**Kick-off: powered arm exoskeleton for seated patients**

Rehabilitation hospitals want to give stroke patients more repetitions than a therapist's hands allow. They need a floor-standing powered exoskeleton that carries a seated person's right arm and moves it joint by joint. It works indoors in a treatment room, and staff roll it from chair to chair.

We expect 20 a year. Parts and assembly should stay under €25,000 each, with dedicated tooling under €10,000 in all.

**Fit**
- Shoulder centre 980 to 1,280 mm above the floor, changed in under 30 s with the patient strapped in.
- Upper arm 270 to 330 mm long, 250 to 350 mm in girth.
- Elbow to wrist 230 to 280 mm, forearm girth 190 to 290 mm.
- Base within 900 x 900 mm, total mass under 160 kg.

**Powered movement**
- Shoulder: 75° outward, 30° across the body; from hanging to 25° above level.
- Upper arm rotation: 75° inward, 25° outward.
- Elbow: straight to 95°.
- Forearm: 75° palm down, 50° palm up.
- Wrist: 65° flexion, 30° extension.
- Speed: 50°/s at the shoulder and in upper arm rotation, 75°/s at the elbow, 100°/s beyond it.

**Load**
- A limb of 5 kg, plus 1 kg in the hand, held out level for as long as the therapist likes.
- Therapists need the forces at upper arm, forearm and hand recorded.

**Supply**
- 230 V through a standard C13 lead, 750 W.

**Safety**
- It must stand a 150 N push at 1.5 m height with the arm at full reach (IEC 60601-1).
- The arm stays where it is when power fails.
- The patient can stop it with the free hand.
- Staff can free the arm without mains.
- Gaps that close between moving links leave 25 mm for a finger (ISO 13854) or are shut to fingers.

Please come back with a layout, the sums behind it and an honest list of what falls short.

---

## What the arm weighs on the shoulder

The worst static case is the arm straight and level on its longest settings, 340 + 290 mm, with the grip 60 mm further. I put 3 kg on the upper cuff, 2 kg on the forearm cuff and 1 kg on the grip, at 232, 437 and 690 mm. That gives 9.81 × (3 × 0.232 + 2 × 0.437 + 1 × 0.69) = 22 N m. The mechanism beyond the shoulder, estimated at 9 kg, adds about 32 N m. Elevation must therefore hold 54 N m continuously.

## Getting a shoulder joint to the patient

Three powered shoulder axes have to meet in the patient's own joint, or the cuffs drag on the skin. The machine must put that point in the right place for each patient.

| Choice | Taken | Alternative, and why it loses |
|---|---|---|
| Reach to the shoulder | Boom and girdle link, set and locked by hand | Two more powered axes: two more drives and brakes for a move made once per patient, against the cost aim |
| Height | Motor and lead screw | Counterweight: about 45 kg moves, so the machine goes from 140 to 185 kg, over the limit |
| Rotation about the limb | Open arc with rollers | Closed ring bearing: a stiff, bent arm must be threaded through it |
| Main joint drives | Strain wave gear at the joint | Planetary: 10 arcmin of play at 690 mm reach is 2 mm at the hand |

The boom carries its tip 257 mm from its axis and swings ±90°. The girdle reaches 284 mm further and swings ±20°.

## A base that rolls but does not tip

Four legs put the castors on a 665 mm square. With the castors swivelled outward the base measures 789 mm. A 20 mm steel base plate of about 38 kg keeps the weight low.

The push asks 150 N × 1.5 m = 225 N m. At 140 kg plus 6 kg of load, that needs 225 / (146 × 9.81) = 0.157 m of restoring lever. With castors turned inward the tipping edge is 308 mm from the centre, so the centre of mass must stay within 151 mm of the centre. The outstretched boom and arm overhang by about 170 N m, which alone shifts it 170 / (146 × 9.81) = 0.119 m. At this mass the base stands a push of (146 × 9.81 × 0.308 − 170) / 1.5 = 181 N. Below 125 kg it would fall short, so the heavy base plate has to stay.

## Lift

A 160 x 60 x 6 mm mast carries two size 20 rails. The overhung boom and arm give about 170 N m, shared by block pairs 200 mm apart: 0.43 kN a block against 17 kN. A Tr20x4 screw lifts 400 mm at 20 mm/s. Its lead angle is only 4°, and the motor has a brake as well.

## Locks that one hand can set

The girdle lock grips both faces of a steel quadrant at 72 mm radius. An estimated 2.9 kN from the handle gives 2 × 0.35 × 2,900 × 0.072 = 146 N m, against 82 N m of shoulder swing torque at peak and about 116 N m with its side force, when a straight arm on its longest settings pushes at the grip. An obstacle nearer the shoulder asks more: at the upper cuff on the shortest setting, 260 − 108 = 152 mm out, it would be 82 × (1 + 284 / 152) = 235 N m. The controller therefore caps swing at 35 N m, which asks 35 × (1 + 284 / 152) = 100 N m there. An obstacle within 90 mm of the shoulder may still slip the lock; to be tested. The boom uses a slit collar, lined with friction material, on a 60 mm drum. I estimate 220 N m, against 35 × (1 + (257 + 284) / 152) = 160 N m for the same push with boom and girdle in line; still to be tested. By that estimate it slips for an obstacle within 102 mm. Before release the controller must be made to stop the swing drive as soon as the boom or girdle sensor shows a lock slipping.

## Joint by joint

| Axis | Asked | Rated / peak |
|---|---|---|
| Shoulder swing | 26 N m (2.5 kg m² to 60°/s in 0.1 s) | 40 / 82, capped at 35 |
| Elevation | 54 N m | 67 / 120 |
| Upper arm rotation | 14 N m, elbow bent, forearm level | 15 / 45 |
| Elbow | 14 N m | 24 / 54 |
| Forearm rotation | 2 N m | 4 / 12 |
| Wrist | 0.6 N m plus the hand link | 3 / 9 |
| Lift | 500 N (45 kg moved and 6 kg of load) | 1,000 / 2,000 N |

The demands include estimated link masses. Five axes use frameless motors with strain wave units. In four of them the unit's crossed roller bearing carries the joint; upper arm rotation rides on its arc. Forearm rotation uses a bought 25:1 planetary gearmotor. A further 5:1 at the sector divides its play by five, and it costs less.

A 1.1 N m spring-applied brake on the elevation motor holds 1.1 × 100 = 110 N m, twice the 54 asked. The 0.7 N m brake of the other strain wave drives would hold 70 N m, only 1.3 times an estimated load. The larger one is 50 mm across instead of 42, which its end bell has room for, and draws 8 W instead of 5.

## Arcs that an arm can be laid into

The upper arc covers 192° and leaves about 177 mm open between the bumpers on its ends. The forearm arc covers 224° and leaves 100 mm. Each carriage runs on eight V rollers, four of them eccentric to take out play.

The upper pinion has 54 teeth on a 144-tooth pitch. It turns 126° × 144/54 = 336° from stop to stop, so its encoder stays absolute. The upper arc is turned 15° to the rear, away from the chest. Foam bumpers on its ends work the stop circuit.

## Fitting lengths and girths

Two bars slide in their links. A sprung pin holds each length at 5 mm steps, and a knob clamps out the play. The cuffs are open saddles with seats of 63 and 52 mm radius. Foam liners of 5, 10, 15, 20 and 25 mm, tape included, bring each limb within 3 mm of its axis. Bare foam does not wipe clean and glued liners are slow to change, so each has a polyurethane skin and is held by hook-and-loop tape. The full set for both cuffs comes with the machine.

## Twenty a year: how the pieces are made

| Pieces | Material | Process, and what it asks |
|---|---|---|
| Base, mast, column | Mild steel S235 | Laser-cut and sawn, welded; rail seats milled after welding |
| Boom beam, girdle link, riser | Aluminium 6061-T6 | Milled from two sides, so pockets open to a face |
| Most shoulder and arm plates | Aluminium 7075-T6 | Milled; the forearm carriage is laser-cut |
| Arc sectors | Aluminium 7075-T6 | Milled, hobbed, hard anodised |
| Arc rails | Stainless 420 | Milled, hardened, ground |
| Spindles, gears | 42CrMo4 | Turned, then ground or hobbed |
| Motor housings, end bells | Aluminium 6061-T6 | Turned, bearing seat in one set-up with the stator bore or pilot |
| Cabinet and column skin | ABS | Flat or bent sheet; only the top and boom cover are vacuum-formed |
| Cuffs, caps, guards | PA12 | Sintered, no tool |

The tooling aim rules out injection moulds. Two vacuum forms and some bending forms are all that the skin needs.

Motors, gear units, lift rails, screw, brakes, bearings, force sensors, supplies and safety relays are bought.

## Stopping, and letting go

The stop button, the patient's hand switch and the bumpers feed a safety relay. It opens two contactors and cuts the brake supply, so all seven brakes close. For a rescue, a switch at the rear and a held button free the arm's brakes from a 24 V back-up unit. The motor windings are shorted first, so the arm sinks slowly.

## Cables across the moving joints

The drive boards sit in the cabinet to keep weight off the arm. Two looms, 14 and 12 mm, climb the column, pass a nine-link carrier and hang in a loop before the shoulder. Each arm drive has its own keyed motor and encoder plugs, so it can be changed without opening a loom.

## Building and servicing

1. Weld the frame, mast and column; mill the rail seats.
2. Fit rails, screw and moving column, then the trays, the looms inside cabinet and column, and the covers.
3. Add boom and girdle.
4. Build each strain wave drive on the bench and screw it to its plate.
5. Hang the shoulder; build upper arm, forearm and wrist on the bench and slide them in as one; add the cuffs, lay the looms along the arm and zero the encoders.

Each electrical tray is reached by taking off the side shell in front of it.

## Check against the brief

- **Shoulder height:** met, 937 to 1,337 mm; the 300 mm asked takes 15 s.
- **Limb lengths:** met, 260 to 340 and 220 to 290 mm.
- **Girths:** met with the set of liners supplied; each cuff carries one of them. The girths asked need 7 to 23 mm at the upper arm and 6 to 22 mm at the forearm.
- **Base:** met, 789 mm.
- **Mass:** met by the volumes of the pieces, 140 kg before cables; to be weighed.
- **Movement:** met axis by axis: shoulder 90° out, 40° across, 30° above level; upper arm 90/30°; elbow 110°; forearm 90/60°; wrist 80/40°. Not met in every combination: with the arm hanging, the arc nears the chest beyond about 20° across. The controller must limit such poses; whether that leaves enough movement for treatment is still to be asked of the hospitals.
- **Speed:** drives rated at 60, 90 and 120°/s; to be tested loaded.
- **Load:** met by calculation at the elevation axis, 54 of 67 N m. To be tested for upper arm rotation: 14 of 15 N m, on estimated masses, leaves almost no continuous reserve. The links must be weighed and this sum redone before release; above 15 N m the axis needs a stronger drive.
- **Force recording:** sensors provided, 600 N at upper arm and forearm and 250 N at the hand, all read by the control computer. The software that records them isn't shown yet; it has to be written and tested.
- **Supply:** voltage and lead met. The supplies give 600 W at 48 V plus 150 W at 24 V, so with their losses the mains draw at full load would pass 750 W. The controller therefore caps the motors at 400 W together: (400 + 150) / 0.88 = 625 W with supplies an estimated 88% efficient; what the robot really draws is to be tested. All the loads listed joint by joint take about 135 W at rated speed, before losses.
- **Push of 150 N:** met by the sum above, about 181 N at 140 kg; to be tested once the machine is weighed.
- **Power failure, patient's stop, rescue:** provided; to be tested.
- **Finger gaps:** missed at the two arcs. There are 25.5 mm over the yoke, and skirts shut in the stops of four joints. The stops on the two arcs have no skirt, only an 8 mm gap that a fingertip may enter. It must be shut to fingers and still let the stops run in under the carriage's ends, where a plain skirt would hit them; the room beside the rollers has to be worked out. Elsewhere the gaps rely on guards and the controller; to be tested. Only 29 mm remain under the cable carrier with the lift down, so the lift runs only while its button is held.
- **Cost and tooling:** not costed. Parts, assembly hours and forms must be priced against the €25,000 and €10,000 before release.
- **Volume:** met; no process here needs more than 20 a year.

## Not yet safe for a fingertip

The model below still lacks one change asked for above: nothing shuts the gaps at the stops of the two arcs. That holds up its release.

design.py (build123d, millimetres) builds the pieces and their assembly, and ends with product, the parts list, where each made piece names the folder of its shop programs. Its other words: bodies: what moves as one, the first standing still; joins: how the copies of a body hold; joints: a tree, each at 0 in the pose drawn; stops: copies that meet at the end of a range; couples: gears, screws, belts and cables; cables: drawn only; order: each copy with the way it comes from, and how far; show: about six seconds of the product at work; carries: the load of its use; yearly: how many are made in a year; spec: the ratings, loads, sizes and flows of such a product; drives: what moves each axis; tools: tool points with their payload; tolerances: datums, sizes and fits that matter, by piece. Part 1 of 5:

FILE: design.py
"""Floor-standing rehabilitation exoskeleton for the right arm: lift, boom, girdle and six powered arm axes."""

from collections import namedtuple
from contextlib import contextmanager
from functools import cache
from math import acos, asin, atan2, cos, degrees, pi, radians, sin, sqrt, tan

from build123d import *


# ---------------------------------------------------------------- threads and fits
PITCH = {2.5: 0.45, 3: 0.5, 4: 0.7, 5: 0.8, 6: 1, 8: 1.25, 10: 1.5, 12: 1.75}
CLEAR = {2.5: 2.9, 3: 3.4, 4: 4.5, 5: 5.5, 6: 6.6, 8: 9, 10: 11}
COUNTERBORE = {2.5: 5, 3: 6, 4: 8, 5: 9.5, 6: 11, 8: 14}
CAP_HEAD = {2.5: (4.5, 2), 3: (5.5, 2.5), 4: (7, 3), 5: (8.5, 4), 6: (10, 5), 8: (13, 6), 10: (16, 8)}  # head, key
PLAY = 0.04  # off a pilot or a bonded seat
GRIP = 0.01  # on a journal or in a small seat of a bearing
SEAT_GRIP = 0.03  # in a large seat in aluminium, N7
LEAD_IN = 0.5
TIGHT, SLIDING = -0.01, 0.01  # reamed or ground holes of a dowel

# ---------------------------------------------------------------- cabinet
CAB_W, CAB_D, CAB_H, CAB_R = 480, 470, 690, 80
BASE_Z, BASE_T = 20, 20
FLOOR = BASE_Z + BASE_T
SHELL_T, SHELL_Z, SEAM_X, SEAM = 4, FLOOR + 1, 120, 1
LID_H, LID_T, LID_R, DRAFT = 22, 3, 17, 4
DECK_Z, DECK_T, DECK_INSET = CAB_H - LID_H, 4, 12
SHELL_H = DECK_Z - SEAM / 2 - SHELL_Z
SCREW_ROWS, SCREW_OFF = (120, 485, 656), 13
TAB_Y, TAB_W, TAB_DROP = 40, 30, 26
LEGS, LEG_W, LEG_END, CASTOR_R, CASTOR_H = (45, 135, 225, 315), 72, 402, 470, 100
LEG_STUB, STUB_R, CASTOR_PLATE_T = (40, 60, 4), 376, 12
EARTH, BOND = (95, -60), (-110, -105)  # studs for the mains earth and for the earth of the moving parts
POST_W, POST_D, POST_WALL, POST_CLIP_Z = 50, 30, 4, 520
POST_Y = CAB_D / 2 - SHELL_T - POST_D / 2
LID_BLOCKS = [(x, y) for x in (-165, 165) for y in (-160, 0, 160)] + [(0, -140)]
DECK_WINDOW, DECK_WINDOWS = (120, 100, 20), [(-80, -132), (80, -132)]
STOP_BUTTON, BUTTONS, BUTTON_HOLE = (-203, 102), [(-203, 20 - 39 * k) for k in range(3)], 22.3
INLET, LAN, PATIENT_STOP, RESCUE = [(-76.5, z) for z in (130, 195, 235, 480)]  # x and z on the rear panel, between mast and post
FAN, HOLSTER, INLET_SCREWS, HOLSTER_SCREWS = (0, 540), (-76.5, 560), [(0, -30), (0, 30)], [(0, 14), (0, 46)]
FAN_HOLES = [(x, y) for x in (-35.75, 35.75) for y in (-35.75, 35.75)]  # 80 mm fan
TRAY_W, TRAY_H, TRAY_T, TRAY_Z, TRAY_ROWS = 450, 480, 2, 370, (-200, 200)
TRAY_X = SEAM_X + POST_W / 2
BOARD_L, BOARD_W, BOARD_T, STANDOFF = 110, 80, 1.6, 8
BOARD_HOLES = [(x, y) for x in (-50, 50) for y in (-35, 35)]
SOCKETS = {"power": (-36, 31), "motor": (47, 8), "bus in": (-34, -33), "bus out": (-12, -33), "encoder": (6, -33), "limits": (20, -33), "brake": (33, -33)}  # on a drive board
BOARDS = [(x, y) for y in (165, 60, -45, -150) for x in (-80, 80)][:7]
Device = namedtuple("Device", "size holes places grams finish kind ways", defaults=[6])
DISTRIBUTOR = Device((90, 45, 30), [(-35, 0), (35, 0)], [(80, -150)], 160, "grey plastic", "two-pole distribution block 40 A, eight ways", 8)  # on the drive tray
ELECTRICS = {  # on the power tray
    "Motor supply": Device((218, 105, 62), [(x, y) for x in (-80, 80) for y in (-35, 35)], [(50, -165)], 1900, "zinc steel", "medical power supply 230 V to 48 V 600 W"),
    "Logic supply": Device((130, 98, 38), [(-45, 0), (45, 0)], [(95, -40)], 520, "zinc steel", "medical power supply 230 V to 24 V 150 W"),
    "Control computer": Device((170, 110, 52), [(x, y) for x in (-65, 65) for y in (-40, 40)], [(70, 150)], 1200, "black paint", "fanless real-time computer 24 V 20 W with RS-485 and force sensor inputs"),
    "Brake chopper": Device((40, 120, 30), [(0, -45), (0, 45)], [(-125, -150)], 330, "aluminium", "shunt regulator 54 V with braking resistor 10 ohm 100 W"),
    "Contactor": Device((45, 60, 58), [(-14, -20), (14, 20)], [(-30, -35), (-95, -35)], 210, "grey plastic", "contactor 48 V DC 20 A, coil 24 V 3 W with diode"),
    "Safety relay": Device((68, 100, 70), [(0, -38), (0, 38)], [(-80, 150)], 330, "yellow plastic", "two-channel safety relay 24 V, contacts 5 A, with watchdog input and a break contact", 11),
    "Inrush limiter": Device((50, 60, 35), [(0, -18), (0, 12)], [(-160, -35)], 120, "grey plastic", "inrush limiter 48 V DC 20 A: precharge resistor 4.7 ohm, bridged after 0.15 s"),
    "Bumper relay": Device((36, 90, 58), [(0, -33), (0, 28)], [(-160, 150)], 150, "yellow plastic", "safety relay 24 V for 8.2 kohm bumpers, two output channels", 4),
    "Bus terminals": Device((60, 40, 30), [(-20, 0), (20, 0)], [(-165, 48)], 60, "grey plastic", "terminal block 10 A, seven ways", 7),
    "Fuse block": Device((90, 45, 40), [(-35, 0), (35, 0)], [(95, 50)], 140, "grey plastic", "fuse block 24 V, six ways: 3 A, 2 A, 2 A, 2 A, 0.5 A, 0.5 A", 7),
    "Back-up unit": Device((110, 55, 45), [(-45, 0), (45, 0)], [(-60, 48)], 520, "grey plastic", "back-up supply 24 V 3 A with NiMH cells 0.8 Ah, charger and fuse"),
}

# ---------------------------------------------------------------- lift
LIFT_TRAVEL, LIFT_POSE = 400, 10
COL_X, COL_Y, COL_W, COL_D, COL_R, COL_T = -22, 72, 220, 250, 60, 3
COL_TOP, COL_BOTTOM, COL_GAP, HEAD_T = 845, 290, 4, 12
MAST_W, MAST_D, MAST_WALL, MAST_TOP, MAST_FACE = 160, 60, 6, 821, 50  # y is measured from the column's middle
MAST_SKIM, MAST_LAND, MAST_HOLDS = 1, (-42.5, 41.5), (80, 310, 540, 770)  # the rails' seats are milled beside a land, whose -x edge is their datum and whose holes hold it down
MAST_FOOT, MAST_BOLTS, MAST_SEAT_Z, MAST_CUTTER = (220, 84, 12), [(x, y) for x in (-94, 94) for y in (-26, 26)], 108, 12  # the seats end well above the foot
MAST_Z = FLOOR + MAST_FOOT[2]
RAIL_X, RAIL_Z, RAIL_L, RAIL_PITCH, GUIDE_H = 52.5, 117, 700, 60, 30  # size 20 profile rail
RAIL_HOLES = [20 + RAIL_PITCH * k for k in range(12)]
BLOCK_HOLES, BLOCK_SPAN = [(x, y) for x in (-16, 16) for y in (-18, 18)], 200
CARRIAGE_W, CARRIAGE_H, CARRIAGE_T, CARRIAGE_Z = 150, 282, 10, 276
POLE_W, POLE_D, POLE_WALL, POLE_Z = 60, 50, 4, 210
POLE_Y = MAST_FACE - GUIDE_H - CARRIAGE_T - POLE_D / 2
SCREW_Y, SCREW_LEAD, SCREW_TOP = -82, 4, 745
LIFT_BLOCK_Z, LIFT_BLOCK, PILLAR_X, PILLAR_D = 210, (130, 64, 30), 52, 20
NUT_Z, NUT_BRACKET_W, NUT_CIRCLE, NUT_SEAT = 297, 70, 42, (56, 1)
NUT_FLANGE, NUT_BODY, SUPPORT_H, UPPER_BUFFER_H, COLLAR_H = 12, 32, 15, 10, 15
SWITCH_LEAD, SWITCH_GAP = 2, 3  # each limit switch sees the carriage so far before the nut meets its buffer
SWITCH_Z = (CARRIAGE_Z - LIFT_POSE - CARRIAGE_H / 2 + SWITCH_LEAD, CARRIAGE_Z - LIFT_POSE + LIFT_TRAVEL + CARRIAGE_H / 2 - SWITCH_LEAD)
COVER_SCREWS_SIDE, COVER_SCREWS_END = (-45, 45), 22
LOOM_WINDOW, LOOM_R, LOOM_Y, LOOM_Z = (66, 58), 16, 28, 742
CHAIN_Z, CHAIN_H, CHAIN_W, CHAIN_PITCH = 752, 44, 28, 36  # 29 mm stay under the carrier with the lift down
CHAIN_START, CHAIN_LINKS, CHAIN_SCREWS = -90, (2, 5, 2), (-35, -55)  # links: straight, bent, straight

# ---------------------------------------------------------------- boom and girdle
BOOM_X, BOOM_Y, BOOM_POSE, BOOM_SWING = -23, 40, -18, 90  # from the column's middle
HOOD_L, HOOD_W, HOOD_END_R, HOOD_Z, HOOD_TOP, HOOD_T = 570, 250, 85, 4, 103, 3
HOOD_CROWN, HOOD_FLAT, HOOD_EDGE, HOOD_BORE = 850, 60, 16, 74
CAP_D, CAP_TOP, CAP_SINK = 115, 126, 8
SPINDLE_FLANGE, SPINDLE_FOOT, SPINDLE_CIRCLE, DRUM_D, SPINDLE_TOP = 110, 14, 90, 60, 109
BOOM_BEARING, BOOM_SEATS = (50, 80, 16), (39, 81)  # 7010
HUB_D, HUB_FLANGE, HUB_CIRCLE, HUB_TOP, RETAINER_CIRCLE = 98, 128, 114, 97, 89
BEAM_Z, BEAM_T, BEAM_W, BEAM_BACK, BEAM_FRONT = 35, 20, 96, 200, 175
HOOD_RESTS = [(x, y) for x in (-156, 156) for y in (-40, 40)]  # rubber buffers under the cover
CLAMP_T, CLAMP_D, CLAMP_EAR, CLAMP_SCREW, CLAMP_BOLTS = 14, 100, 34, -64, [(78, -13), (78, 13)]
CLAMP_SLIT, CLAMP_LINING, KNOB_THRUST = 6, 1.5, (8.1, 21, 7.5)
BOOM_STOP_R, LOCK_SLEEVE, SLEEVE_L = 41, (14, 2.5), 120
SCALE_T, SCALE_Z, READ_HEAD, READ_HEAD_Y, READ_HEAD_SCREWS = 1.5, (7, 13), (36, 14, 10), -64.3, [(-12, 0), (12, 0)]  # the boom's angle sensor
CAP_SCREW = (18, 0)
PAN_Z, PAN_T, PAN_SPACERS, PAN_SCREWS = 6, 3, [(-175, -30), (-175, 30)], (135, 225)
TIP_X, TIP_Y, TIP_W, TIP_D, TIP_H, TIP_TAIL, TIP_STEP = 125, -225, 56, 62, 60, 262, 170
TIP_Z = PAN_Z + PAN_T
TIP_BOLTS = [(x, y) for x in (-16, 16) for y in (197, 249)]
GIRDLE_BEARING, GIRDLE_SEATS = (25, 47, 12), (7, 48)  # 7005
QUADRANT_T, QUADRANT_SCREWS, QUADRANT_DOWELS, LOCK_R, GIRDLE_SWING = 5, [(x, y) for x in (-14, 14) for y in (48, 68)], [(20, 27), (-21, 58)], 72, 20
GIRDLE_L, GIRDLE_W, GIRDLE_T, GIRDLE_POSE, GIRDLE_BOSS, HANDLE_D, HANDLE_L, HANDLE_KNURL = 169, 50, 30, 12, 68, 36, 76, 36
GIRDLE_GAP, GIRDLE_SHIM, LOCK_PAD, LOCK_THRUST = 1, 0.5, (10.5, 36, 3), (10.1, 24, 4)  # friction linings and needle bearing of the lock
LOCK_SHOE_T, LOCK_STUD, HANDLE_BUSH = 5, (20, 14, 40), (16, 24)  # the stud: thread in the link, plain shank, length
GIRDLE_SENSOR, GIRDLE_SENSOR_SCREWS = (54, 9), [(-13, 36), (13, 36)]
GIRDLE_Z = TIP_Z + TIP_H + QUADRANT_T + GIRDLE_GAP
GIRDLE_END = TIP_Z + GIRDLE_SEATS[0] - 8 - GIRDLE_Z
RISER_REACH, RISER_W, RISER_TOP = 266, 44, (28, 102)  # the elevation drive passes under its neck when the arm swings out
RISER_FOOT = [(x, y) for x in (-13, 13) for y in (-13, 13)]
RISER_HEAD = [(x, y) for x in (48, 91) for y in (-13, 13)]
FOOT_DOWELS, HEAD_DOWELS = [(0, -14), (0, 14)], [(70, -14), (70, 14)]
SWING_ARM_T, SWING_CRANK, SWING_WEB = 24, 18, 10  # the cranked arm leaves a finger 25 mm over the yoke (ISO 13854)
SHOULDER_Z = 27

# ---------------------------------------------------------------- strain wave drives
Drive = namedtuple("Drive", "size flange pilot plate circle screw output out_circle out_screw cup spigot body stator core rotor bell_circle rim stop watts grams lug skirt", defaults=[0, 2.5])
SIZE_25 = Drive(25, 107, 86, 14, 96, 5, 64, 48, 6, 62, 72, 84, 70, 18, 42, 77, True, 6, 250, (520, 400, 100, 290, 140), 20)
SIZE_20 = Drive(20, 93, 72, 14, 82, 5, 56, 40, 6, 50, 60, 72, 60, 16, 36, 66, True, 6, 180, (330, 250, 60, 190, 95))
SIZE_17 = Drive(17, 79, 62, 12, 71, 4, 48, 34, 5, 42, 50, 62, 50, 12, 30, 56, True, 5, 90, (235, 180, 45, 105, 50))
SIZE_14 = Drive(14, 73, 56, 10, 65, 4, 38, 26, 4, 35, 44, 56, 44, 12, 26, 50, True, 4, 70, (180, 110, 30, 80, 35))
SIZE_11 = Drive(11, 60, 44, 8, 53, 3, 32, 22, 3, 28, 36, 46, 32, 8, 19, 38, False, 4, 30, (105, 65, 18, 32, 10), skirt=1.2)
RECESS, STOP_GAP, FLANGE_T = 1.5, 7.5, 6  # pilot of a link, room for the stops, each flange
PLATE_Z = RECESS + STOP_GAP
DISC_T, SKIRT_GAP, BENCH_SCREWS = 2.5, 1, (120, 300)  # a skirt on each plate and a disc on its link shut the stops in
MOTOR_BEARING, PRELOAD_H = (10, 19, 5), 0.5  # 6800-2RS; the rear one floats against a wave washer
STATOR_Z, SHAFT_D, SHAFT_BORE, SHAFT_FLAT, ROD_D, ROD_BUSH = 14, 8, 4, 3.5, 3, (4.5, 6)
BRAKE_D, LARGE_BRAKE_D, BRAKE_H, BRAKE_CIRCLE = 42, 50, 13, 34  # the large one holds the elevation
ENCODER_D, ENCODER_HOLES, ENCODER_LIFT, DRIVE_CAP_D, DRIVE_CAP_H = 38, [(0, -15), (0, 15)], 11, 43.6, 19.5
ENCODER_SOCKET, GROMMET_D, CAP_NOSE, MAGNET_TOP, ROD_TOP = (11, 0), 6, (32, 15, 11), 9, 7
STOP_H, OVERRUN = 6.5, 3
CONNECTORS = {"motor": ("eight poles, 6 A", 12, 44), "encoder": ("four poles", 9, 36)}

# ---------------------------------------------------------------- arm; angles from level, straight and neutral
Range = namedtuple("Range", "pose low high")
J1, J2, J3 = Range(-3, -90, 40), Range(16, -120, 30), Range(-41, -90, 30)
J4, J5, J6 = Range(72, 0, 110), Range(-15, -90, 60), Range(65, -40, 80)
UPPER_ARM, FOREARM = Range(275, 260, 340), Range(225, 220, 290)
J1_FACE, J2_FACE, J4_FACE, J6_FACE, GRIP_REACH = 88.5, 100.5, 86.5, 72.5, 60  # output faces from the limb's line
YOKE_HUB, YOKE_W, YOKE_T, YOKE_BACK = 72, 64, 14, 35  # the neck stands behind J2, so that the raised link leaves a finger 25 mm
YOKE_FRONT, YOKE_REAR = YOKE_W / 2 - YOKE_BACK, -YOKE_W / 2 - YOKE_BACK
YOKE_SCREWS, YOKE_DOWELS = [x - YOKE_BACK for x in (-25, -7, 7, 25)], [x - YOKE_BACK for x in (-16, 16)]
BRACKET_T, BRACKET_TURN = 3, 240  # the loom's bracket lies under two screws of the elevation drive
Slide = namedtuple("Slide", "hub width length thick bar_w bar_t bar_l guide knob screws screw dowels latch edge spacer")  # edge: the side of the latch
UPPER_SLIDE = Slide(72, 72, 94, 14, 48, 9.8, 156, 47, 78, (-17, 0, 17), 5, (-8.5, 8.5), 78, -1, 30)
FORE_SLIDE = Slide(62, 48, 146, 12, 32, 9.8, 144, 94, 125, (-11, 0, 11), 4, (), 130, 1, 0)
CHEEK, INDEX_PITCH, INDEX_HOLE, LATCH_STROKE = 10, 5, (3.1, 5), 4.5  # a sprung pin holds each length, the knob takes out the play
GROOVE, CLAMP_STRIP_T, GUIDE_SHOULDER, KNOB_STUD = 2, 6, 16, 25  # the shoulder leaves bar and strip 0.2 of play
# back: from the next joint; lead: the rollers' middle lies so far behind the limb's outer side, which turns the arc's front end away from chest and throat
Guide = namedtuple("Guide", "back inner rail width ridge roller stud module teeth idler pinion face half lead inside outside offset plate rim lap screws dowel stop lug lug_turn")
ARC_3 = Guide(152, 76, 106.5, 32, (94, 105), 24, 6, 1.5, 144, 0, 54, 10, 96, 15, (-27, -9, 9, 27), (-27, -15, 15, 27), 15, 10, 45, 9, (18, 50, 84), 67, 104, 7, 8)
ARC_5 = Guide(66, 54, 72, 24, (64, 80), 18, 5, 1, 165, 82, 33, 8, 112, 0, (-32, -11, 11, 32), (-30, -16, -2, 30), 30, 8, 30, 2.5, (38, 68, 98), 53, 67, 3.5, 0)
IDLER_RIM, IDLER_RECESS, IDLER_HUB, IDLER_PILOT = 44, (72, 5), (26, 17), 8  # the idler takes the forearm motor 27 mm past the plane in which the grip's end sweeps
BUMPER, BUMPER_SCREWS = (34, 24, 15), (95, 102)  # across, along the limb, thick; radii of its screws
ARC_RAIL_T, VEE, RIDGE_H, ARC_GAP, BACKLASH = 6, 2.5, 2, 8, 0.1
GUARD_T, GUARD_GAP = 2, 1.5  # the guards over the pinions
ELBOW_W, ELBOW_SCREWS, ELBOW_PINS, WRIST_SCREWS, WRIST_PINS = 60, (-24, -6, 6, 24), (-15, 15), (-24, 0, 24), (-12, 12)
GEARHEAD_PILOT, GEARHEAD_D, GEARHEAD_CIRCLE, GEARMOTOR_L, SLEEVE_D, SLEEVE_H, SLEEVE_FLOOR, POD_D, POD_Z = 26, 42, 35, 108, 58, 45, 3, 68, 33
SLEEVE_WALL = 5
CUFF_W, STRAP_T, STRAP_HOLE, HOOK_T, HOOK_L, LIMITER_D = 50, 2, 3.2, 1, 65, 6
STRAP_BAR, STRAP_LEAD, CUFF_TAB, CUFF_RIB = (4, 60), 3, 22, 5.5  # each strap turns back round a bar
LINER_TAPE_T = 2  # hook and loop, closed
# Each shell is an open saddle for the largest limb. Its liner is picked for the patient, 5, 10, 15, 20 or 25 thick with its tape, and puts the limb within 3 mm of the axis:
# upper arms of 230 to 380 in girth, forearms of 170 to 310
Cuff = namedtuple("Cuff", "radius wall liner at shell strap tail")  # strap: the angles of its bar and of its screwed end
UPPER_CUFF, FORE_CUFF = Cuff(67.5, 4.5, 20, -108, (-60, 70), (81, -28), 115), Cuff(56.5, 4.5, 15, 97, (-50, 95), (108, -16), 105)
UPPER_SENSOR, UPPER_SENSOR_AT = (36, 20), -96
RED_SENSOR, RED_SENSOR_AT, RED_BOLTS, RED_TAPS = (60, 24, 42), (60, 100), (112, 132), (70, 91, 112)
GRIP_SENSOR, GRIP_D, GRIP_CORE, GRIP_L, GRIP_BORE = (32, 14), 33, 25, 106, (18, 40)
SENSOR_CIRCLE = 22
AMPLIFIER, AMPLIFIER_X, AMPLIFIER_Z, AMPLIFIER_EAR, AMPLIFIER_SCREWS = (44, 38, 34), 18, 5, 13, (-12, 12)


def middle(axis):
    return (axis.low + axis.high) / 2


def polar(radius, angle):
    return radius * cos(radians(angle)), radius * sin(radians(angle))


def seat_z(d):
    """From a gear unit's output face to the face on which its flange sits."""
    return PLATE_Z + d.plate


def housing_length(d):
    return STATOR_Z + d.core + 8


def bell_wall(d):
    return 4.5 if d.rim else 8


def brake_width(d):
    return LARGE_BRAKE_D if d.size == 25 else BRAKE_D


def encoder_seat(d):
    """From the motor housing's front to the face that carries the encoder."""
    return housing_length(d) + bell_wall(d) + BRAKE_H


def stop_radius(d):
    return d.pilot / 2 + d.stop + 1


def skirt_radius(d):
    return stop_radius(d) + d.stop + SKIRT_GAP + d.skirt


def stop_angle(axis, radius, m, lug):
    """From the middle of the range to each padded stop, which is two threads across and meets a round lug."""
    return (axis.high - axis.low) / 2 + OVERRUN + 2 * degrees(asin((2 * m + lug) / 4 / radius))


def carriage_z(arc):
    return arc.face + RIDGE_H + ARC_RAIL_T + ARC_GAP


def arc_middle(arc, axis):
    return middle(axis) + arc.lead


def carriage_span(arc):
    half = max(arc.inside) + 8
    return arc.lead - half, arc.lead + half


def wheel_centre(arc):
    """Of the wheel that runs on the sector."""
    return polar(arc.module * (arc.teeth + (arc.idler or arc.pinion)) / 2, arc.offset)


def pinion_centre(arc):
    """Beyond an idler, it lies toward the little finger."""
    x, y = wheel_centre(arc)
    return (x, y + arc.module * (arc.idler + arc.pinion) / 2) if arc.idler else (x, y)


def roller_centres(arc):
    off = arc.width / 2 + arc.roller / 2 - VEE
    return [polar(arc.rail - off, arc.lead + a) for a in arc.inside], [polar(arc.rail + off, arc.lead + a) for a in arc.outside]


def knob_sink(slide):
    """So deep that the knob's stud ends flush with the clamp strip."""
    return slide.thick - GROOVE + slide.bar_t + CLAMP_STRIP_T - KNOB_STUD


def bar_line(face, slide):
    """From the limb's line to the middle of a sliding bar."""
    return face + RECESS - slide.thick + GROOVE - slide.bar_t / 2


RISER_H = SHOULDER_Z + J1_FACE + PLATE_Z + SWING_CRANK - GIRDLE_T
YOKE_Z = J1_FACE + RECESS - YOKE_T
ELBOW_REACH = ARC_3.back - carriage_z(ARC_3) - ARC_3.plate
WRIST_REACH = ARC_5.back - carriage_z(ARC_5) - ARC_5.plate

# ---------------------------------------------------------------- features
# A hole is given by a Location at its mouth whose z points out of the work: its screw takes the same Location.
FLIP, SIDE, BACK, END, START = Rot(180, 0, 0), Rot(90, 0, 0), Rot(-90, 0, 0), Rot(0, 90, 0), Rot(0, -90, 0)
ALONG = Location(Plane(origin=(0, 0, 0), x_dir=(0, -1, 0), z_dir=(1, 0, 0)))  # z along the limb, x outward
RISING, HANGING = (Align.CENTER, Align.CENTER, Align.MIN), (Align.CENTER, Align.CENTER, Align.MAX)
FROM_X = (Align.MIN, Align.CENTER)


def spots(points, z=0, turn=Pos()):
    return [Pos(x, y, z) * turn for x, y in points]


def circle_of(diameter, count, start=0):
    return [polar(diameter / 2, start + 360 * k / count) for k in range(count)]


def shifted(points, by):
    return [(x + by[0], y + by[1]) for x, y in points]


def drill(at, diameter, depth):
    with Locations(*at):
        Cylinder(diameter / 2, depth, align=HANGING, mode=Mode.SUBTRACT)


def tap(at, m, depth, blind=False):
    drill(at, m, depth)
    if blind:
        drill(at, round(m - PITCH[m] + 0.01, 1), depth + 2 * PITCH[m])


def clear(at, m, depth, sink=0):
    drill(at, CLEAR[m], depth)
    if sink:
        drill(at, COUNTERBORE[m], sink)


def ream(at, dowel, fit, depth):
    drill(at, dowel + fit, depth)


def bore(at, diameter, depth):
    """A seat with its lead-in."""
    drill([at], diameter, depth)
    with Locations(at):
        Cone(diameter / 2 - LEAD_IN, diameter / 2 + LEAD_IN, 2 * LEAD_IN, align=HANGING, mode=Mode.SUBTRACT)


def boss(diameter, z0, z1, points=((0, 0),), mode=Mode.ADD):
    with Locations(*spots(points, z0)):
        Cylinder(diameter / 2, z1 - z0, align=RISING, mode=mode)


def block(x0, x1, y0, y1, z0, z1, mode=Mode.ADD):
    with Locations(((x0 + x1) / 2, (y0 + y1) / 2, z0)):
        Box(x1 - x0, y1 - y0, z1 - z0, align=RISING, mode=mode)


def lathe_profile(*points):
    """A half section about Z through (diameter, z) or (diameter, z, chamfer)."""
    line = []
    for before, here, after in zip(points[-1:] + points[:-1], points, points[1:] + points[:1]):
        a, b, c = (Vector(p[0] / 2, p[1]) for p in (before, here, after))
        line += [b + (other - b).normalized() * here[2] for other in (a, c)] if len(here) > 2 else [b]
    return Plane.XZ * Face(Wire.make_polygon(line))


def fan_shape(inner, outer, start, end):
    """A part of a ring between two angles."""
    mid = (start + end) / 2
    return Face(Wire([Edge.make_three_point_arc(*(polar(outer, a) for a in (start, mid, end))), Edge.make_line(polar(outer, end), polar(inner, end)),
                      Edge.make_three_point_arc(*(polar(inner, a) for a in (end, mid, start))), Edge.make_line(polar(inner, start), polar(outer, start))]))


def corners(sketch):
    """The vertices at which the outline of a sketch in the making kinks."""
    found = []
    for v in sketch.vertices():
        ways = [e.tangent_at(t) for e in sketch.edges() for t in (0, 1) if (e.position_at(t) - Vector(v)).length < 1e-4]
        if len(ways) == 2 and abs(ways[0].dot(ways[1])) < 0.9999:
            found.append(v)
    return found


def gear_outline(module, teeth, numbers):
    """Edges of the involute teeth with these numbers, 20 degrees; tooth 0 stands on +X."""
    pitch = module * teeth / 2
    base, root, tip = pitch * cos(radians(20)), pitch - 1.25 * module, pitch + module
    involute = lambda r: tan(acos(min(base / r, 1))) - acos(min(base / r, 1))
    half = lambda r: degrees((pi * module / 2 - BACKLASH) / 2 / pitch + involute(pitch) - involute(r))
    edges = []
    for k in numbers:
        a, step = 360 * k / teeth, 360 / teeth
        up, down = ([polar(r, a + side * half(r)) for r in radii] for side, radii in ((-1, (root, pitch, tip)), (1, (tip, pitch, root))))
        edges += [Edge.make_three_point_arc(*up), Edge.make_line(up[-1], down[0]), Edge.make_three_point_arc(*down), Edge.make_line(down[-1], polar(root, a + step - half(root)))]
    return edges


def oval(length, width, end_r):
    """Four tangent arcs."""
    c, b = length / 2 - end_r, width / 2
    side_r = (c * c + b * b - end_r * end_r) / (2 * (b - end_r))
    x, y = c * side_r / (side_r - end_r), (side_r - b) * end_r / (side_r - end_r)
    arcs = [((x, -y), (length / 2, 0), (x, y)), ((x, y), (0, b), (-x, y)), ((-x, y), (-length / 2, 0), (-x, -y)), ((-x, -y), (0, -b), (x, -y))]
    return Face(Wire([Edge.make_three_point_arc(*a) for a in arcs]))


def half_shell(width, depth, radius, wall, gap):
    """The section of a bent cover: the part of a rounded rectangle's wall that lies beyond x = gap."""
    with BuildSketch() as s:
        RectangleRounded(width, depth, radius)
        RectangleRounded(width - 2 * wall, depth - 2 * wall, radius - wall, mode=Mode.SUBTRACT)
        with Locations((gap, 0)):
            Rectangle(width, 2 * depth, align=FROM_X, mode=Mode.INTERSECT)
    return s.sketch


def drive_seat(d, clock, axis=None, centre=(0, 0)):
    """In the plate that carries a drive: pilot bore, bolt circle and, from below, the holes of two stops."""
    at = Pos(*centre) * Rot(0, 0, clock)
    bore(at * Pos(0, 0, d.plate), d.pilot, d.plate)
    tap([at * s for s in spots(circle_of(d.circle, 6), d.plate)], d.screw, d.plate)
    if axis:
        tap([at * s for s in stop_spots(axis, stop_radius(d), d.stop, d.plate)], d.stop, d.plate)


def stop_spots(axis, radius, m, z, turn=Pos(), lug=None):
    """lug: its diameter, if it is not the head of a cap screw."""
    return spots([polar(radius, side * stop_angle(axis, radius, m, lug or CAP_HEAD[m][0])) for side in (-1, 1)], z, turn)


def stop_skirt(d):
    boss(2 * skirt_radius(d), SKIRT_GAP - STOP_GAP, 0)
    boss(2 * (skirt_radius(d) - d.skirt), -STOP_GAP, 0, mode=Mode.SUBTRACT)


def stop_disc(d, thick, width):
    with BuildSketch(Plane.XY.offset(thick)) as s:
        Circle(skirt_radius(d))
        Rectangle(skirt_radius(d) + 4, width, align=FROM_X)
        fillet([v for v in corners(s) if v.X < skirt_radius(d)], 8)
    extrude(s.sketch, DISC_T, dir=(0, 0, -1))


def output_seat(d, thick, deeper=0):
    """In the link that a drive turns: pilot recess on top, sunk screws from below, and the hole of the lug that meets the stops."""
    drill([Pos(0, 0, thick)], d.output, RECESS)
    clear(spots(circle_of(d.out_circle, 6, 30), 0, FLIP), d.out_screw, thick, d.out_screw + 0.2 + deeper)
    tap([Pos(*polar(stop_radius(d), d.lug), thick)], d.stop, thick)


# ---------------------------------------------------------------- cabinet
MAST_AT = (COL_X, COL_Y + MAST_FACE - MAST_SKIM + MAST_D / 2)
PILLARS = [(COL_X + x, COL_Y + SCREW_Y) for x in (-PILLAR_X, PILLAR_X)]


def make_base_plate():
    with BuildPart() as p:
        with BuildSketch() as s:
            RectangleRounded(CAB_W - 2 * SHELL_T - 2, CAB_D - 2 * SHELL_T - 2, CAB_R - SHELL_T - 1)
            for angle in LEGS[:2]:
                Rectangle(2 * LEG_END, LEG_W, rotation=angle)
            fillet(corners(s), 10)
        extrude(amount=BASE_T)
        tap(spots([EARTH, BOND], BASE_T), 6, BASE_T)
        tap(spots(shifted(MAST_BOLTS, MAST_AT), BASE_T), 10, BASE_T)
        clear(spots(PILLARS, BASE_T), 8, BASE_T)
    return p.part


def make_leg_stub():
    with BuildPart() as p:
        extrude(box_section(*LEG_STUB), CASTOR_H - FLOOR)
    return p.part


def make_castor_plate():
    with BuildPart() as p:
        with BuildSketch() as s:
            Circle(LEG_W / 2)
            Rectangle(CASTOR_R + LEG_END - 2 * STUB_R, LEG_W, align=(Align.MAX, Align.CENTER))
            fillet(corners(s), 10)
        extrude(amount=CASTOR_PLATE_T)
        tap([Pos(0, 0, CASTOR_PLATE_T)], 12, CASTOR_PLATE_T)
    return p.part


def box_section(width, depth, wall):
    with BuildSketch() as s:
        RectangleRounded(width, depth, 2 * wall)
        RectangleRounded(width - 2 * wall, depth - 2 * wall, wall, mode=Mode.SUBTRACT)
    return s.sketch


def make_post():
    with BuildPart() as p:
        extrude(box_section(POST_W, POST_D, POST_WALL), DECK_Z - FLOOR)
        tap([Pos(x, -POST_D / 2, z - FLOOR) * SIDE for x in (-SCREW_OFF, SCREW_OFF) for z in SCREW_ROWS], 4, POST_WALL)
        tap([Pos(side * POST_W / 2, 0, TRAY_Z + z - FLOOR) * turn for side, turn in ((1, END), (-1, START)) for z in TRAY_ROWS], 4, POST_WALL)
        tap([POST_CLIP], 4, POST_WALL)
    return p.part


def make_deck():
    tab_x = CAB_W / 2 - SHELL_T
    with BuildPart() as p:
        with BuildSketch():
            RectangleRounded(CAB_W - 2 * DECK_INSET, CAB_D - 2 * DECK_INSET, CAB_R - DECK_INSET)
            with Locations((COL_X, COL_Y)):
                RectangleRounded(COL_W + 2 * COL_GAP, COL_D + 2 * COL_GAP, COL_R + COL_GAP, mode=Mode.SUBTRACT)
            with Locations(STOP_BUTTON, *BUTTONS):
                Circle(17, mode=Mode.SUBTRACT)
            with Locations(*DECK_WINDOWS):
                RectangleRounded(*DECK_WINDOW, mode=Mode.SUBTRACT)
        extrude(amount=DECK_T)
        with BuildSketch(Plane.XZ.offset(-TAB_Y)):  # a tab bent down on each side
            with Locations((tab_x - 2 * DECK_T, -DECK_T)):
                add(fan_shape(DECK_T, 2 * DECK_T, 0, 90))
            with Locations((tab_x - 2 * DECK_T, 0)):
                Rectangle(DECK_INSET, DECK_T, align=(Align.MAX, Align.MIN))
            with Locations((tab_x, -DECK_T)):
                Rectangle(DECK_T, TAB_DROP - DECK_T, align=(Align.MAX, Align.MAX))
            mirror(about=Plane.YZ)
        extrude(amount=TAB_W / 2, both=True)
        clear(spots(LID_BLOCKS, DECK_T), 4, DECK_T)
        tap([Pos(side * tab_x, TAB_Y, SCREW_ROWS[-1] - DECK_Z) * turn for side, turn in ((1, END), (-1, START))], 4, DECK_T)
    return p.part


def shell_screws(hand):
    """On the outside of a side shell: those at its front edge, at its rear edge, and the one in its flank."""
    x = SEAM_X + SCREW_OFF
    return ([Pos(x, -CAB_D / 2, z) * SIDE for z in SCREW_ROWS], [Pos(x, CAB_D / 2, z) * BACK for z in SCREW_ROWS], [Pos(CAB_W / 2, hand * TAB_Y, SCREW_ROWS[-1]) * END])


def make_side_shell(hand):
    with BuildPart() as p:
        extrude(Pos(0, 0, SHELL_Z) * half_shell(CAB_W, CAB_D, CAB_R, SHELL_T, SEAM_X + SEAM / 2), SHELL_H, dir=(0, 0, 1))
        clear(sum(shell_screws(hand), []), 4, SHELL_T)
    return p.part


PANEL_SCREWS = [(side * (SEAM_X - SCREW_OFF), z) for side in (-1, 1) for z in SCREW_ROWS]


def make_front_panel():
    with BuildPart() as p:
        block(-SEAM_X + SEAM / 2, SEAM_X - SEAM / 2, SHELL_Z, SHELL_Z + SHELL_H, 0, SHELL_T)
        clear(spots(PANEL_SCREWS, SHELL_T), 4, SHELL_T)
    return p.part


def make_rear_panel():
    with BuildPart() as p:
        block(-SEAM_X + SEAM / 2, SEAM_X - SEAM / 2, SHELL_Z, SHELL_Z + SHELL_H, 0, SHELL_T)
        with BuildSketch():
            with Locations(INLET):
                RectangleRounded(29, 48, 2)  # IEC 60320 C14 module
            with Locations(LAN, PATIENT_STOP, RESCUE):
                Circle(BUTTON_HOLE / 2)
            with Locations(FAN), GridLocations(0, 10, 1, 6):
                SlotOverall(60, 5)
            with Locations((0, FLOOR + 30)), GridLocations(80, 10, 2, 4):
                SlotOverall(64, 5)
        extrude(amount=SHELL_T, mode=Mode.SUBTRACT)
        clear(spots(PANEL_SCREWS + shifted(FAN_HOLES, FAN) + shifted(INLET_SCREWS, INLET) + shifted(HOLSTER_SCREWS, HOLSTER), SHELL_T), 4, SHELL_T)
    return p.part


def lid_body(wall):
    with BuildPart() as p:
        with BuildSketch():
            RectangleRounded(CAB_W - 2 * wall, CAB_D - 2 * wall, CAB_R - wall)
        extrude(amount=LID_H - wall, taper=DRAFT)
        fillet(p.edges().group_by(Axis.Z)[-1], LID_R - wall)
    return p.part


def make_cabinet_top():
    with BuildPart() as p:
        add(lid_body(0))
        add(lid_body(LID_T), mode=Mode.SUBTRACT)
        with BuildSketch(Plane.XY.offset(LID_H)):
            with Locations((COL_X, COL_Y)):
                RectangleRounded(COL_W + 2 * COL_GAP, COL_D + 2 * COL_GAP, COL_R + COL_GAP)
            with Locations(STOP_BUTTON, *BUTTONS):
                Circle(BUTTON_HOLE / 2)
        extrude(amount=-2 * LID_T, mode=Mode.SUBTRACT)
    return p.part


def make_lid_block():
    with BuildPart() as p:
        revolve(lathe_profile((0, 0), (24, 0, 0.5), (24, LID_H - LID_T - DECK_T, 0.5), (0, LID_H - LID_T - DECK_T)), Axis.Z)
        tap([FLIP], 4, 10, blind=True)
    return p.part


TRAY_SCREWS = [(side * POST_Y, y) for side in (-1, 1) for y in TRAY_ROWS]


def device_holes(device):
    return [(x + u, y + v) for x, y in device.places for u, v in device.holes]


def make_drive_tray():
    with BuildPart() as p:
        with BuildSketch():
            RectangleRounded(TRAY_W, TRAY_H, 5)
        extrude(amount=TRAY_T)
        clear(spots(TRAY_SCREWS + device_holes(DISTRIBUTOR), TRAY_T), 4, TRAY_T)
        drill(spots([(x + u, y + v) for x, y in BOARDS for u, v in BOARD_HOLES], TRAY_T), 4.2, TRAY_T)  # self-clinching standoffs M3
    return p.part


def make_power_tray():
    with BuildPart() as p:
        with BuildSketch():
            RectangleRounded(TRAY_W, TRAY_H, 5)
        extrude(amount=TRAY_T)
        clear(spots(TRAY_SCREWS + sum(map(device_holes, ELECTRICS.values()), []), TRAY_T), 4, TRAY_T)
    return p.part


def make_drive_board():
    with BuildPart() as p:
        with BuildSketch():
            Rectangle(BOARD_L, BOARD_W)
        extrude(amount=BOARD_T)
        drill(spots(BOARD_HOLES, BOARD_T), 3.2, BOARD_T)
    return p.part


# ---------------------------------------------------------------- lift
def on_mast(x, z, skim=MAST_SKIM):
    return Pos(x, skim - MAST_D / 2, z - MAST_Z) * SIDE


def make_mast():
    with BuildPart() as p:
        extrude(box_section(MAST_W, MAST_D, MAST_WALL), MAST_TOP - MAST_Z)
        for edge, side in zip(MAST_LAND, (Align.MAX, Align.MIN)):
            with BuildSketch(Plane(on_mast(edge, MAST_SEAT_Z))):
                RectangleRounded(MAST_W, MAST_TOP, MAST_CUTTER / 2, align=(side, Align.MIN))
            extrude(amount=MAST_SKIM, mode=Mode.SUBTRACT)
        tap([on_mast(side * RAIL_X, RAIL_Z + z) for side in (-1, 1) for z in RAIL_HOLES], 5, MAST_WALL)
        tap([on_mast(x, z, 0) for x in (-12, 12) for z in SWITCH_Z], 4, MAST_WALL)
        clear([on_mast(0, z, 0) for z in MAST_HOLDS], 6, MAST_D)
    return p.part


def make_mast_foot():
    length, width, thick = MAST_FOOT
    with BuildPart() as p:
        with BuildSketch():
            RectangleRounded(length, width, 8)
            RectangleRounded(MAST_W - 3 * MAST_WALL, MAST_D - 3 * MAST_WALL, MAST_WALL, mode=Mode.SUBTRACT)
        extrude(amount=thick)
        clear(spots(MAST_BOLTS, thick), 10, thick)
    return p.part


def make_pillar():
    length = LIFT_BLOCK_Z - FLOOR
    with BuildPart() as p:
        boss(PILLAR_D, 0, length)
        tap([Pos(0, 0, length), FLIP], 8, 18, blind=True)
    return p.part


def make_lift_bearing_block():
    length, width, height = LIFT_BLOCK
    with BuildPart() as p:
        with BuildSketch():
            RectangleRounded(length, width, 6)
        extrude(amount=height)
        bore(Pos(0, 0, height), 40, height)  # FK15 support unit above, the gearmotor's pilot below
        tap(spots(circle_of(50, 4), height), 5, 12, blind=True)
        clear(spots(circle_of(70, 4, 45), height), 5, height, 13)
        clear(spots([(-PILLAR_X, 0), (PILLAR_X, 0)], height), 8, height, 12)
    return p.part


BLOCKS = [(x, y) for x in (-RAIL_X, RAIL_X) for y in (-BLOCK_SPAN / 2, BLOCK_SPAN / 2)]


def make_lift_carriage():
    with BuildPart() as p:
        with BuildSketch():
            RectangleRounded(CARRIAGE_W, CARRIAGE_H, 5)
        extrude(amount=CARRIAGE_T)
        clear(spots([(x + u, y + v) for x, y in BLOCKS for u, v in BLOCK_HOLES], CARRIAGE_T), 5, CARRIAGE_T)
    return p.part


def make_column_tube():
    with BuildPart() as p:
        extrude(box_section(POLE_W, POLE_D, POLE_WALL), COL_TOP - HEAD_T - POLE_Z)
    return p.part


def make_nut_bracket():
    front, top = -COL_D / 2 + COL_T - SCREW_Y, HEAD_T - NUT_SEAT[1]
    with BuildPart() as p:
        block(-NUT_BRACKET_W / 2, NUT_BRACKET_W / 2, front, POLE_Y - POLE_D / 2 - SCREW_Y, -NUT_SEAT[1], top)
        drill([Pos()], *NUT_SEAT)
        drill([Pos(0, 0, top)], 33, top)
        clear(spots(circle_of(NUT_CIRCLE, 4, 45), top), 5, top)
        tap([Pos(side * COVER_SCREWS_END, front, HEAD_T / 2) * SIDE for side in (-1, 1)], 4, 9, blind=True)
    return p.part


def head_screws(more, z):
    """Round the column head, on the +x side: in the flank, at the front, at the rear."""
    return ([Pos(COL_W / 2 + more, y, z) * END for y in COVER_SCREWS_SIDE], [Pos(COVER_SCREWS_END, -COL_D / 2 - more, z) * SIDE], [Pos(COVER_SCREWS_END, COL_D / 2 + more, z) * BACK])


def make_column_head():
    with BuildPart() as p:
        with BuildSketch():
            RectangleRounded(COL_W - 2 * COL_T, COL_D - 2 * COL_T, COL_R - COL_T + 1)
        extrude(amount=HEAD_T)
        tap([Pos(BOOM_X, BOOM_Y) * Rot(0, 0, BOOM_POSE) * s for s in spots(circle_of(SPINDLE_CIRCLE, 6), HEAD_T)], 8, HEAD_T)
        tap([Rot(0, 0, a) * s for a in (0, 180) for s in sum(head_screws(-COL_T, HEAD_T / 2), [])], 4, 9, blind=True)
    return p.part


def make_column_cover(hand):
    """hand -1: the half through which the loom leaves; it stands turned by 180 degrees."""
    with BuildPart() as p:
        extrude(Pos(0, 0, COL_BOTTOM) * half_shell(COL_W, COL_D, COL_R, COL_T, SEAM / 2), COL_TOP - COL_BOTTOM, dir=(0, 0, 1))
        clear(sum(head_screws(0, COL_TOP - HEAD_T / 2), []), 4, COL_T)
        clear([Pos(COVER_SCREWS_END, -hand * COL_D / 2, NUT_Z + HEAD_T / 2) * (SIDE if hand > 0 else BACK)], 4, COL_T)
        if hand < 0:
            with BuildSketch(Plane.YZ.offset(COL_W / 2)), Locations((-LOOM_Y, LOOM_Z)):
                RectangleRounded(*LOOM_WINDOW, LOOM_R)
            extrude(amount=-COL_T, mode=Mode.SUBTRACT)
            clear([Pos(COL_W / 2, -y, CHAIN_Z) * END for y in CHAIN_SCREWS], 5, COL_T)
    return p.part


# ---------------------------------------------------------------- boom
def make_boom_spindle():
    d, seat = BOOM_BEARING[0], BOOM_SEATS[0]
    with BuildPart() as p:
        revolve(lathe_profile((0, 0), (SPINDLE_FLANGE, 0, 0.5), (SPINDLE_FLANGE, SPINDLE_FOOT, 1), (DRUM_D - PLAY, SPINDLE_FOOT), (DRUM_D - PLAY, seat - 3, 0.5), (58, seat - 3), (58, seat), (d + GRIP, seat),
                              (d + GRIP, HUB_TOP - 3), (d - 2.4, HUB_TOP - 3), (d - 2.4, HUB_TOP), (d, HUB_TOP), (d, SPINDLE_TOP, 1), (0, SPINDLE_TOP)), Axis.Z)  # M50x1.5 for a KM10 nut
        clear(spots(circle_of(SPINDLE_CIRCLE, 6), SPINDLE_FOOT), 8, SPINDLE_FOOT, 8.2)
        tap([Pos(0, -BOOM_STOP_R, SPINDLE_FOOT)], 6, SPINDLE_FOOT)
        tap([Pos(0, 0, SPINDLE_TOP)], 6, 14, blind=True)
        tap([Pos(*CAP_SCREW, SPINDLE_TOP)], 4, 8, blind=True)
    return p.part


def make_boom_hub():
    top, outer = BEAM_Z + BEAM_T, BOOM_BEARING[1] - SEAT_GRIP
    with BuildPart() as p:
        revolve(lathe_profile((73, BEAM_Z + 1), (HUB_D - PLAY, BEAM_Z + 1, 0.5), (HUB_D - PLAY, top), (HUB_FLANGE, top, 0.5), (HUB_FLANGE, top + 10, 0.5), (HUB_D, top + 10), (HUB_D, HUB_TOP, 0.5),
                              (outer, HUB_TOP, 0.5), (outer, BOOM_SEATS[0]), (73, BOOM_SEATS[0])), Axis.Z)
        clear(spots(circle_of(HUB_CIRCLE, 6, 30), top + 10), 6, 10)
        tap(spots(circle_of(RETAINER_CIRCLE, 6), HUB_TOP), 4, 9, blind=True)
    return p.part


def make_bearing_spacer(bearing, seats):
    outer, length = bearing[1] - 0.15, seats[1] - seats[0] - bearing[2]
    with BuildPart() as p:
        revolve(lathe_profile((bearing[1] - 6, 0), (outer, 0, 0.5), (outer, length, 0.5), (bearing[1] - 6, length)), Axis.Z)
    return p.part


def make_bearing_retainer():
    with BuildPart() as p:
        boss(HUB_D + 4, 0, PAN_T)
        drill([Pos(0, 0, PAN_T)], 74, PAN_T)
        clear(spots(circle_of(RETAINER_CIRCLE, 6), PAN_T), 4, PAN_T)
    return p.part


def make_boom_beam():
    with BuildPart() as p:
        with BuildSketch() as s:
            Circle(HUB_FLANGE / 2 + 4)
            with Locations((-BEAM_BACK, 0)):
                Rectangle(BEAM_BACK + BEAM_FRONT, BEAM_W, align=FROM_X)
            fillet(corners(s), 10)
            with Locations((-112, 0)):
                RectangleRounded(68, BEAM_W - 28, 10, mode=Mode.SUBTRACT)
        extrude(amount=BEAM_T)
        bore(Pos(0, 0, BEAM_T), HUB_D, BEAM_T)
        tap(spots(circle_of(HUB_CIRCLE, 6, 30), BEAM_T), 6, BEAM_T)
        clear(spots(CLAMP_BOLTS + [(TIP_X + x, TIP_Y + y) for x, y in TIP_BOLTS], BEAM_T), 8, BEAM_T)
        tap(spots(PAN_SPACERS, BEAM_T), 5, BEAM_T)
        tap(spots(HOOD_RESTS, BEAM_T), 6, BEAM_T)
    return p.part


BOOM_STOPS = [polar(BOOM_STOP_R, -90 + side * (BOOM_SWING + degrees(2 * (pi / 2 - acos(5 / BOOM_STOP_R))))) for side in (-1, 1)]


def make_boom_clamp():
    with BuildPart() as p:
        with BuildSketch() as s:
            Circle(CLAMP_D / 2)
            with Locations((CLAMP_SCREW - 12, 0)):
                Rectangle(40, CLAMP_EAR, align=FROM_X)
            Rectangle(CLAMP_BOLTS[0][0] + 12, 48, align=FROM_X)
            fillet(corners(s), 6)
            Rectangle(CLAMP_D, CLAMP_SLIT, align=(Align.MAX, Align.CENTER), mode=Mode.SUBTRACT)  # the slit
        extrude(amount=CLAMP_T)
        drill([Pos(0, 0, CLAMP_T)], DRUM_D + 2 * CLAMP_LINING, CLAMP_T)
        tap(spots(CLAMP_BOLTS, CLAMP_T), 8, CLAMP_T)
        tap(spots(BOOM_STOPS, CLAMP_T), 6, CLAMP_T)
        clear([Pos(CLAMP_SCREW, CLAMP_EAR / 2, CLAMP_T / 2) * BACK], 8, CLAMP_EAR / 2)
        tap([Pos(CLAMP_SCREW, -CLAMP_EAR / 2, CLAMP_T / 2) * SIDE], 8, CLAMP_EAR / 2)
    return p.part


def make_lock_sleeve():
    with BuildPart() as p:
        boss(LOCK_SLEEVE[0], 0, SLEEVE_L)
        boss(LOCK_SLEEVE[0] - 2 * LOCK_SLEEVE[1], 0, SLEEVE_L, mode=Mode.SUBTRACT)
    return p.part


def make_boom_pan():
    with BuildPart() as p:
        inset = 2 * HOOD_T + 2
        extrude(oval(HOOD_L - inset, HOOD_W - inset, HOOD_END_R - inset / 2), PAN_T, dir=(0, 0, 1))
        drill([Pos(0, 0, PAN_T)], SPINDLE_FLANGE + 6, PAN_T)
        clear(spots(PAN_SPACERS + [(TIP_X, TIP_Y + y) for y in PAN_SCREWS], PAN_T), 5, PAN_T)
        clear(spots(shifted(READ_HEAD_SCREWS, (0, READ_HEAD_Y)), PAN_T), 3, PAN_T)
    return p.part


@cache
def hood_body(wall):
    """The boom cover's skin, or the room inside it: a drafted oval under a shallow dome, flat below the cap."""
    centre = HOOD_TOP - sqrt(HOOD_CROWN ** 2 - HOOD_FLAT ** 2)
    with BuildPart() as p:
        extrude(Pos(0, 0, HOOD_Z) * oval(HOOD_L - 2 * wall, HOOD_W - 2 * wall, HOOD_END_R - wall), HOOD_TOP + 10, dir=(0, 0, 1), taper=DRAFT)
        with Locations((0, 0, centre)):
            Sphere(HOOD_CROWN - wall, rotation=(0, 90, 0), mode=Mode.INTERSECT)
        fillet(p.faces().filter_by(GeomType.SPHERE)[0].edges(), HOOD_EDGE - wall)
        split(bisect_by=Plane.XY.offset(HOOD_TOP - wall), keep=Keep.BOTTOM)
    return p.part


def hood_notch():
    """Where the tip block leaves the cover, seen from the front."""
    left, right, top = TIP_X - TIP_W / 2 - 4, TIP_X + TIP_W / 2 + 4, TIP_Z + TIP_H + 4
    with BuildSketch() as s:
        Polygon((48, -10), (right, -10), (right, top), (left, top), (left, 44), (48, 40), align=None)
        fillet(s.vertices(), 6)
    return s.sketch


LOCK_HOLE = Pos(CLAMP_SCREW, HOOD_W / 2, BEAM_Z - CLAMP_T / 2) * BACK

def make_boom_cover():
    with BuildPart() as p:
        add(hood_body(0))
        add(hood_body(HOOD_T), mode=Mode.SUBTRACT)
        extrude(Plane.XZ.offset(80) * hood_notch(), 80, mode=Mode.SUBTRACT)
        drill([Pos(0, 0, HOOD_TOP)], HOOD_BORE, HOOD_T)
        clear(spots(circle_of(RETAINER_CIRCLE, 3, 60), HOOD_TOP), 4, HOOD_T)
        drill(spots(circle_of(RETAINER_CIRCLE, 3), HOOD_TOP), 9, HOOD_T)
        drill([LOCK_HOLE], LOCK_SLEEVE[0] + 4, 20)
    return p.part


def make_boom_cap():
    low, wall = HOOD_TOP + 0.5, 2.5
    with BuildPart() as p:
        revolve(lathe_profile((0, SPINDLE_TOP), (46, SPINDLE_TOP), (46, CAP_TOP - 4), (CAP_D - 2 * wall - 2, CAP_TOP - 4, 3), (CAP_D - 2 * wall, low), (CAP_D, low), (CAP_D - 2, CAP_TOP), (50, CAP_TOP), (46, CAP_TOP - 2), (0, CAP_TOP - 2)), Axis.Z)
        fillet(p.edges().group_by(Axis.Z)[-1].sort_by(SortBy.RADIUS)[-1], 5)
        clear([Pos(0, 0, CAP_TOP)], 6, CAP_TOP - SPINDLE_TOP)
        drill([Pos(0, 0, CAP_TOP)], 20, CAP_SINK)
        clear([Pos(*CAP_SCREW, CAP_TOP)], 4, CAP_TOP - SPINDLE_TOP)
    return p.part


# ---------------------------------------------------------------- girdle
def make_tip_block():
    with BuildPart() as p:
        with BuildSketch() as s:
            Circle(TIP_D / 2)
            Rectangle(TIP_W, TIP_TAIL, align=(Align.CENTER, Align.MIN))
            fillet(corners(s), 10)
        extrude(amount=TIP_H)
        block(-TIP_W, TIP_W, TIP_STEP, TIP_TAIL, BEAM_Z - TIP_Z, TIP_H, Mode.SUBTRACT)  # the lap under the beam
        with BuildSketch(Plane.XY.offset(TIP_H)), Locations((0, 118)):
            RectangleRounded(TIP_W - 18, 80, 9)
        extrude(amount=-36, mode=Mode.SUBTRACT)
        bore(Pos(0, 0, TIP_H), GIRDLE_BEARING[1] - GRIP, TIP_H - GIRDLE_SEATS[0])
        drill([Pos(0, 0, TIP_H)], 42, TIP_H)
        tap(spots(QUADRANT_SCREWS, TIP_H), 5, 12, blind=True)
        ream(spots(QUADRANT_DOWELS, TIP_H), 6, TIGHT, 12)
        tap(spots(TIP_BOLTS, BEAM_Z - TIP_Z), 8, BEAM_Z - TIP_Z)
        tap(spots([(0, y) for y in PAN_SCREWS], 0, FLIP), 5, 11, blind=True)
        tap(spots(GIRDLE_SENSOR_SCREWS, 0, FLIP), 4, 9, blind=True)
    return p.part


def make_girdle_quadrant():
    with BuildPart() as p:
        with BuildSketch() as s:
            Circle(TIP_D / 2)
            Rectangle(TIP_W - 2, 78, align=(Align.CENTER, Align.MIN))
            add(fan_shape(10, LOCK_R + LOCK_PAD[1] / 2, GIRDLE_POSE - GIRDLE_SWING - 15, GIRDLE_POSE + GIRDLE_SWING + 15))
            fillet(corners(s), 4)
            Circle(21, mode=Mode.SUBTRACT)
            end = GIRDLE_SWING - degrees(0.2 / LOCK_R)  # the slot's ends are the girdle's stops
            SlotArc(Edge.make_three_point_arc(*(polar(LOCK_R, GIRDLE_POSE + a) for a in (-end, 0, end))), 10.4, mode=Mode.SUBTRACT)
        extrude(amount=QUADRANT_T)
        clear(spots(QUADRANT_SCREWS, QUADRANT_T), 5, QUADRANT_T)
        ream(spots(QUADRANT_DOWELS, QUADRANT_T), 6, SLIDING, QUADRANT_T)
    return p.part


def make_lock_shoe():
    with BuildPart() as p:
        boss(LOCK_PAD[1], 0, LOCK_SHOE_T)
        ream([Pos(0, 0, LOCK_SHOE_T)], 10, SLIDING, LOCK_SHOE_T)
    return p.part


def make_girdle_spindle():
    d, upper = GIRDLE_BEARING[0], TIP_Z + TIP_H - GIRDLE_Z
    lower = TIP_Z + GIRDLE_SEATS[0] - GIRDLE_Z
    with BuildPart() as p:
        revolve(lathe_profile((0, GIRDLE_END), (d, GIRDLE_END, 1), (d, lower), (d - 2.4, lower), (d - 2.4, lower + 3), (d + GRIP, lower + 3), (d + GRIP, upper), (31, upper), (31, -GIRDLE_SHIM),
                              (d - PLAY, -GIRDLE_SHIM), (d - PLAY, GIRDLE_T - 1, 1), (0, GIRDLE_T - 1)), Axis.Z)  # M25x1.5 for a KM5 nut
        tap([Pos(0, 0, GIRDLE_T - 1)], 10, 22, blind=True)
    return p.part


RISER_SEAT = Pos(GIRDLE_L, 0) * Rot(0, 0, -90 - GIRDLE_POSE)  # x toward the shoulder


def make_girdle_link():
    with BuildPart() as p:
        with BuildSketch() as s:
            Circle(GIRDLE_W / 2)
            Rectangle(GIRDLE_L, GIRDLE_W, align=FROM_X)
            with Locations((GIRDLE_L, 0)):
                Circle(GIRDLE_BOSS / 2)
            fillet(corners(s), 10)
        extrude(amount=GIRDLE_T)
        with BuildSketch(Plane.XY.offset(GIRDLE_T)), Locations((112, 0)):
            RectangleRounded(50, GIRDLE_W - 26, 7)
        extrude(amount=-10, mode=Mode.SUBTRACT)
        bore(FLIP, GIRDLE_BEARING[0], GIRDLE_T)
        tap([Pos(LOCK_R, 0, GIRDLE_T)], 10, GIRDLE_T)
        drill([Pos(LOCK_R, 0) * FLIP], LOCK_PAD[1] + 0.5, LOCK_PAD[2] - GIRDLE_GAP)
        clear([RISER_SEAT * s for s in spots(RISER_FOOT, 0, FLIP)], 8, GIRDLE_T, 12)
        ream([RISER_SEAT * s for s in spots(FOOT_DOWELS, GIRDLE_T)], 5, TIGHT, 9)
        tap([GIRDLE_CLIP], 4, 9, blind=True)
    return p.part


def make_girdle_end_plate():
    with BuildPart() as p:
        boss(36, 0, QUADRANT_T)
        drill([Pos(0, 0, QUADRANT_T)], 10.5, QUADRANT_T)
    return p.part


def make_girdle_handle():
    with BuildPart() as p:
        revolve(lathe_profile((0, -HANDLE_L), (HANDLE_D - 4, -HANDLE_L, 3), (HANDLE_D, -42), (HANDLE_D, 0, 1.5), (0, 0)), Axis.Z)
        drill([Pos()], *HANDLE_BUSH)
    return p.part
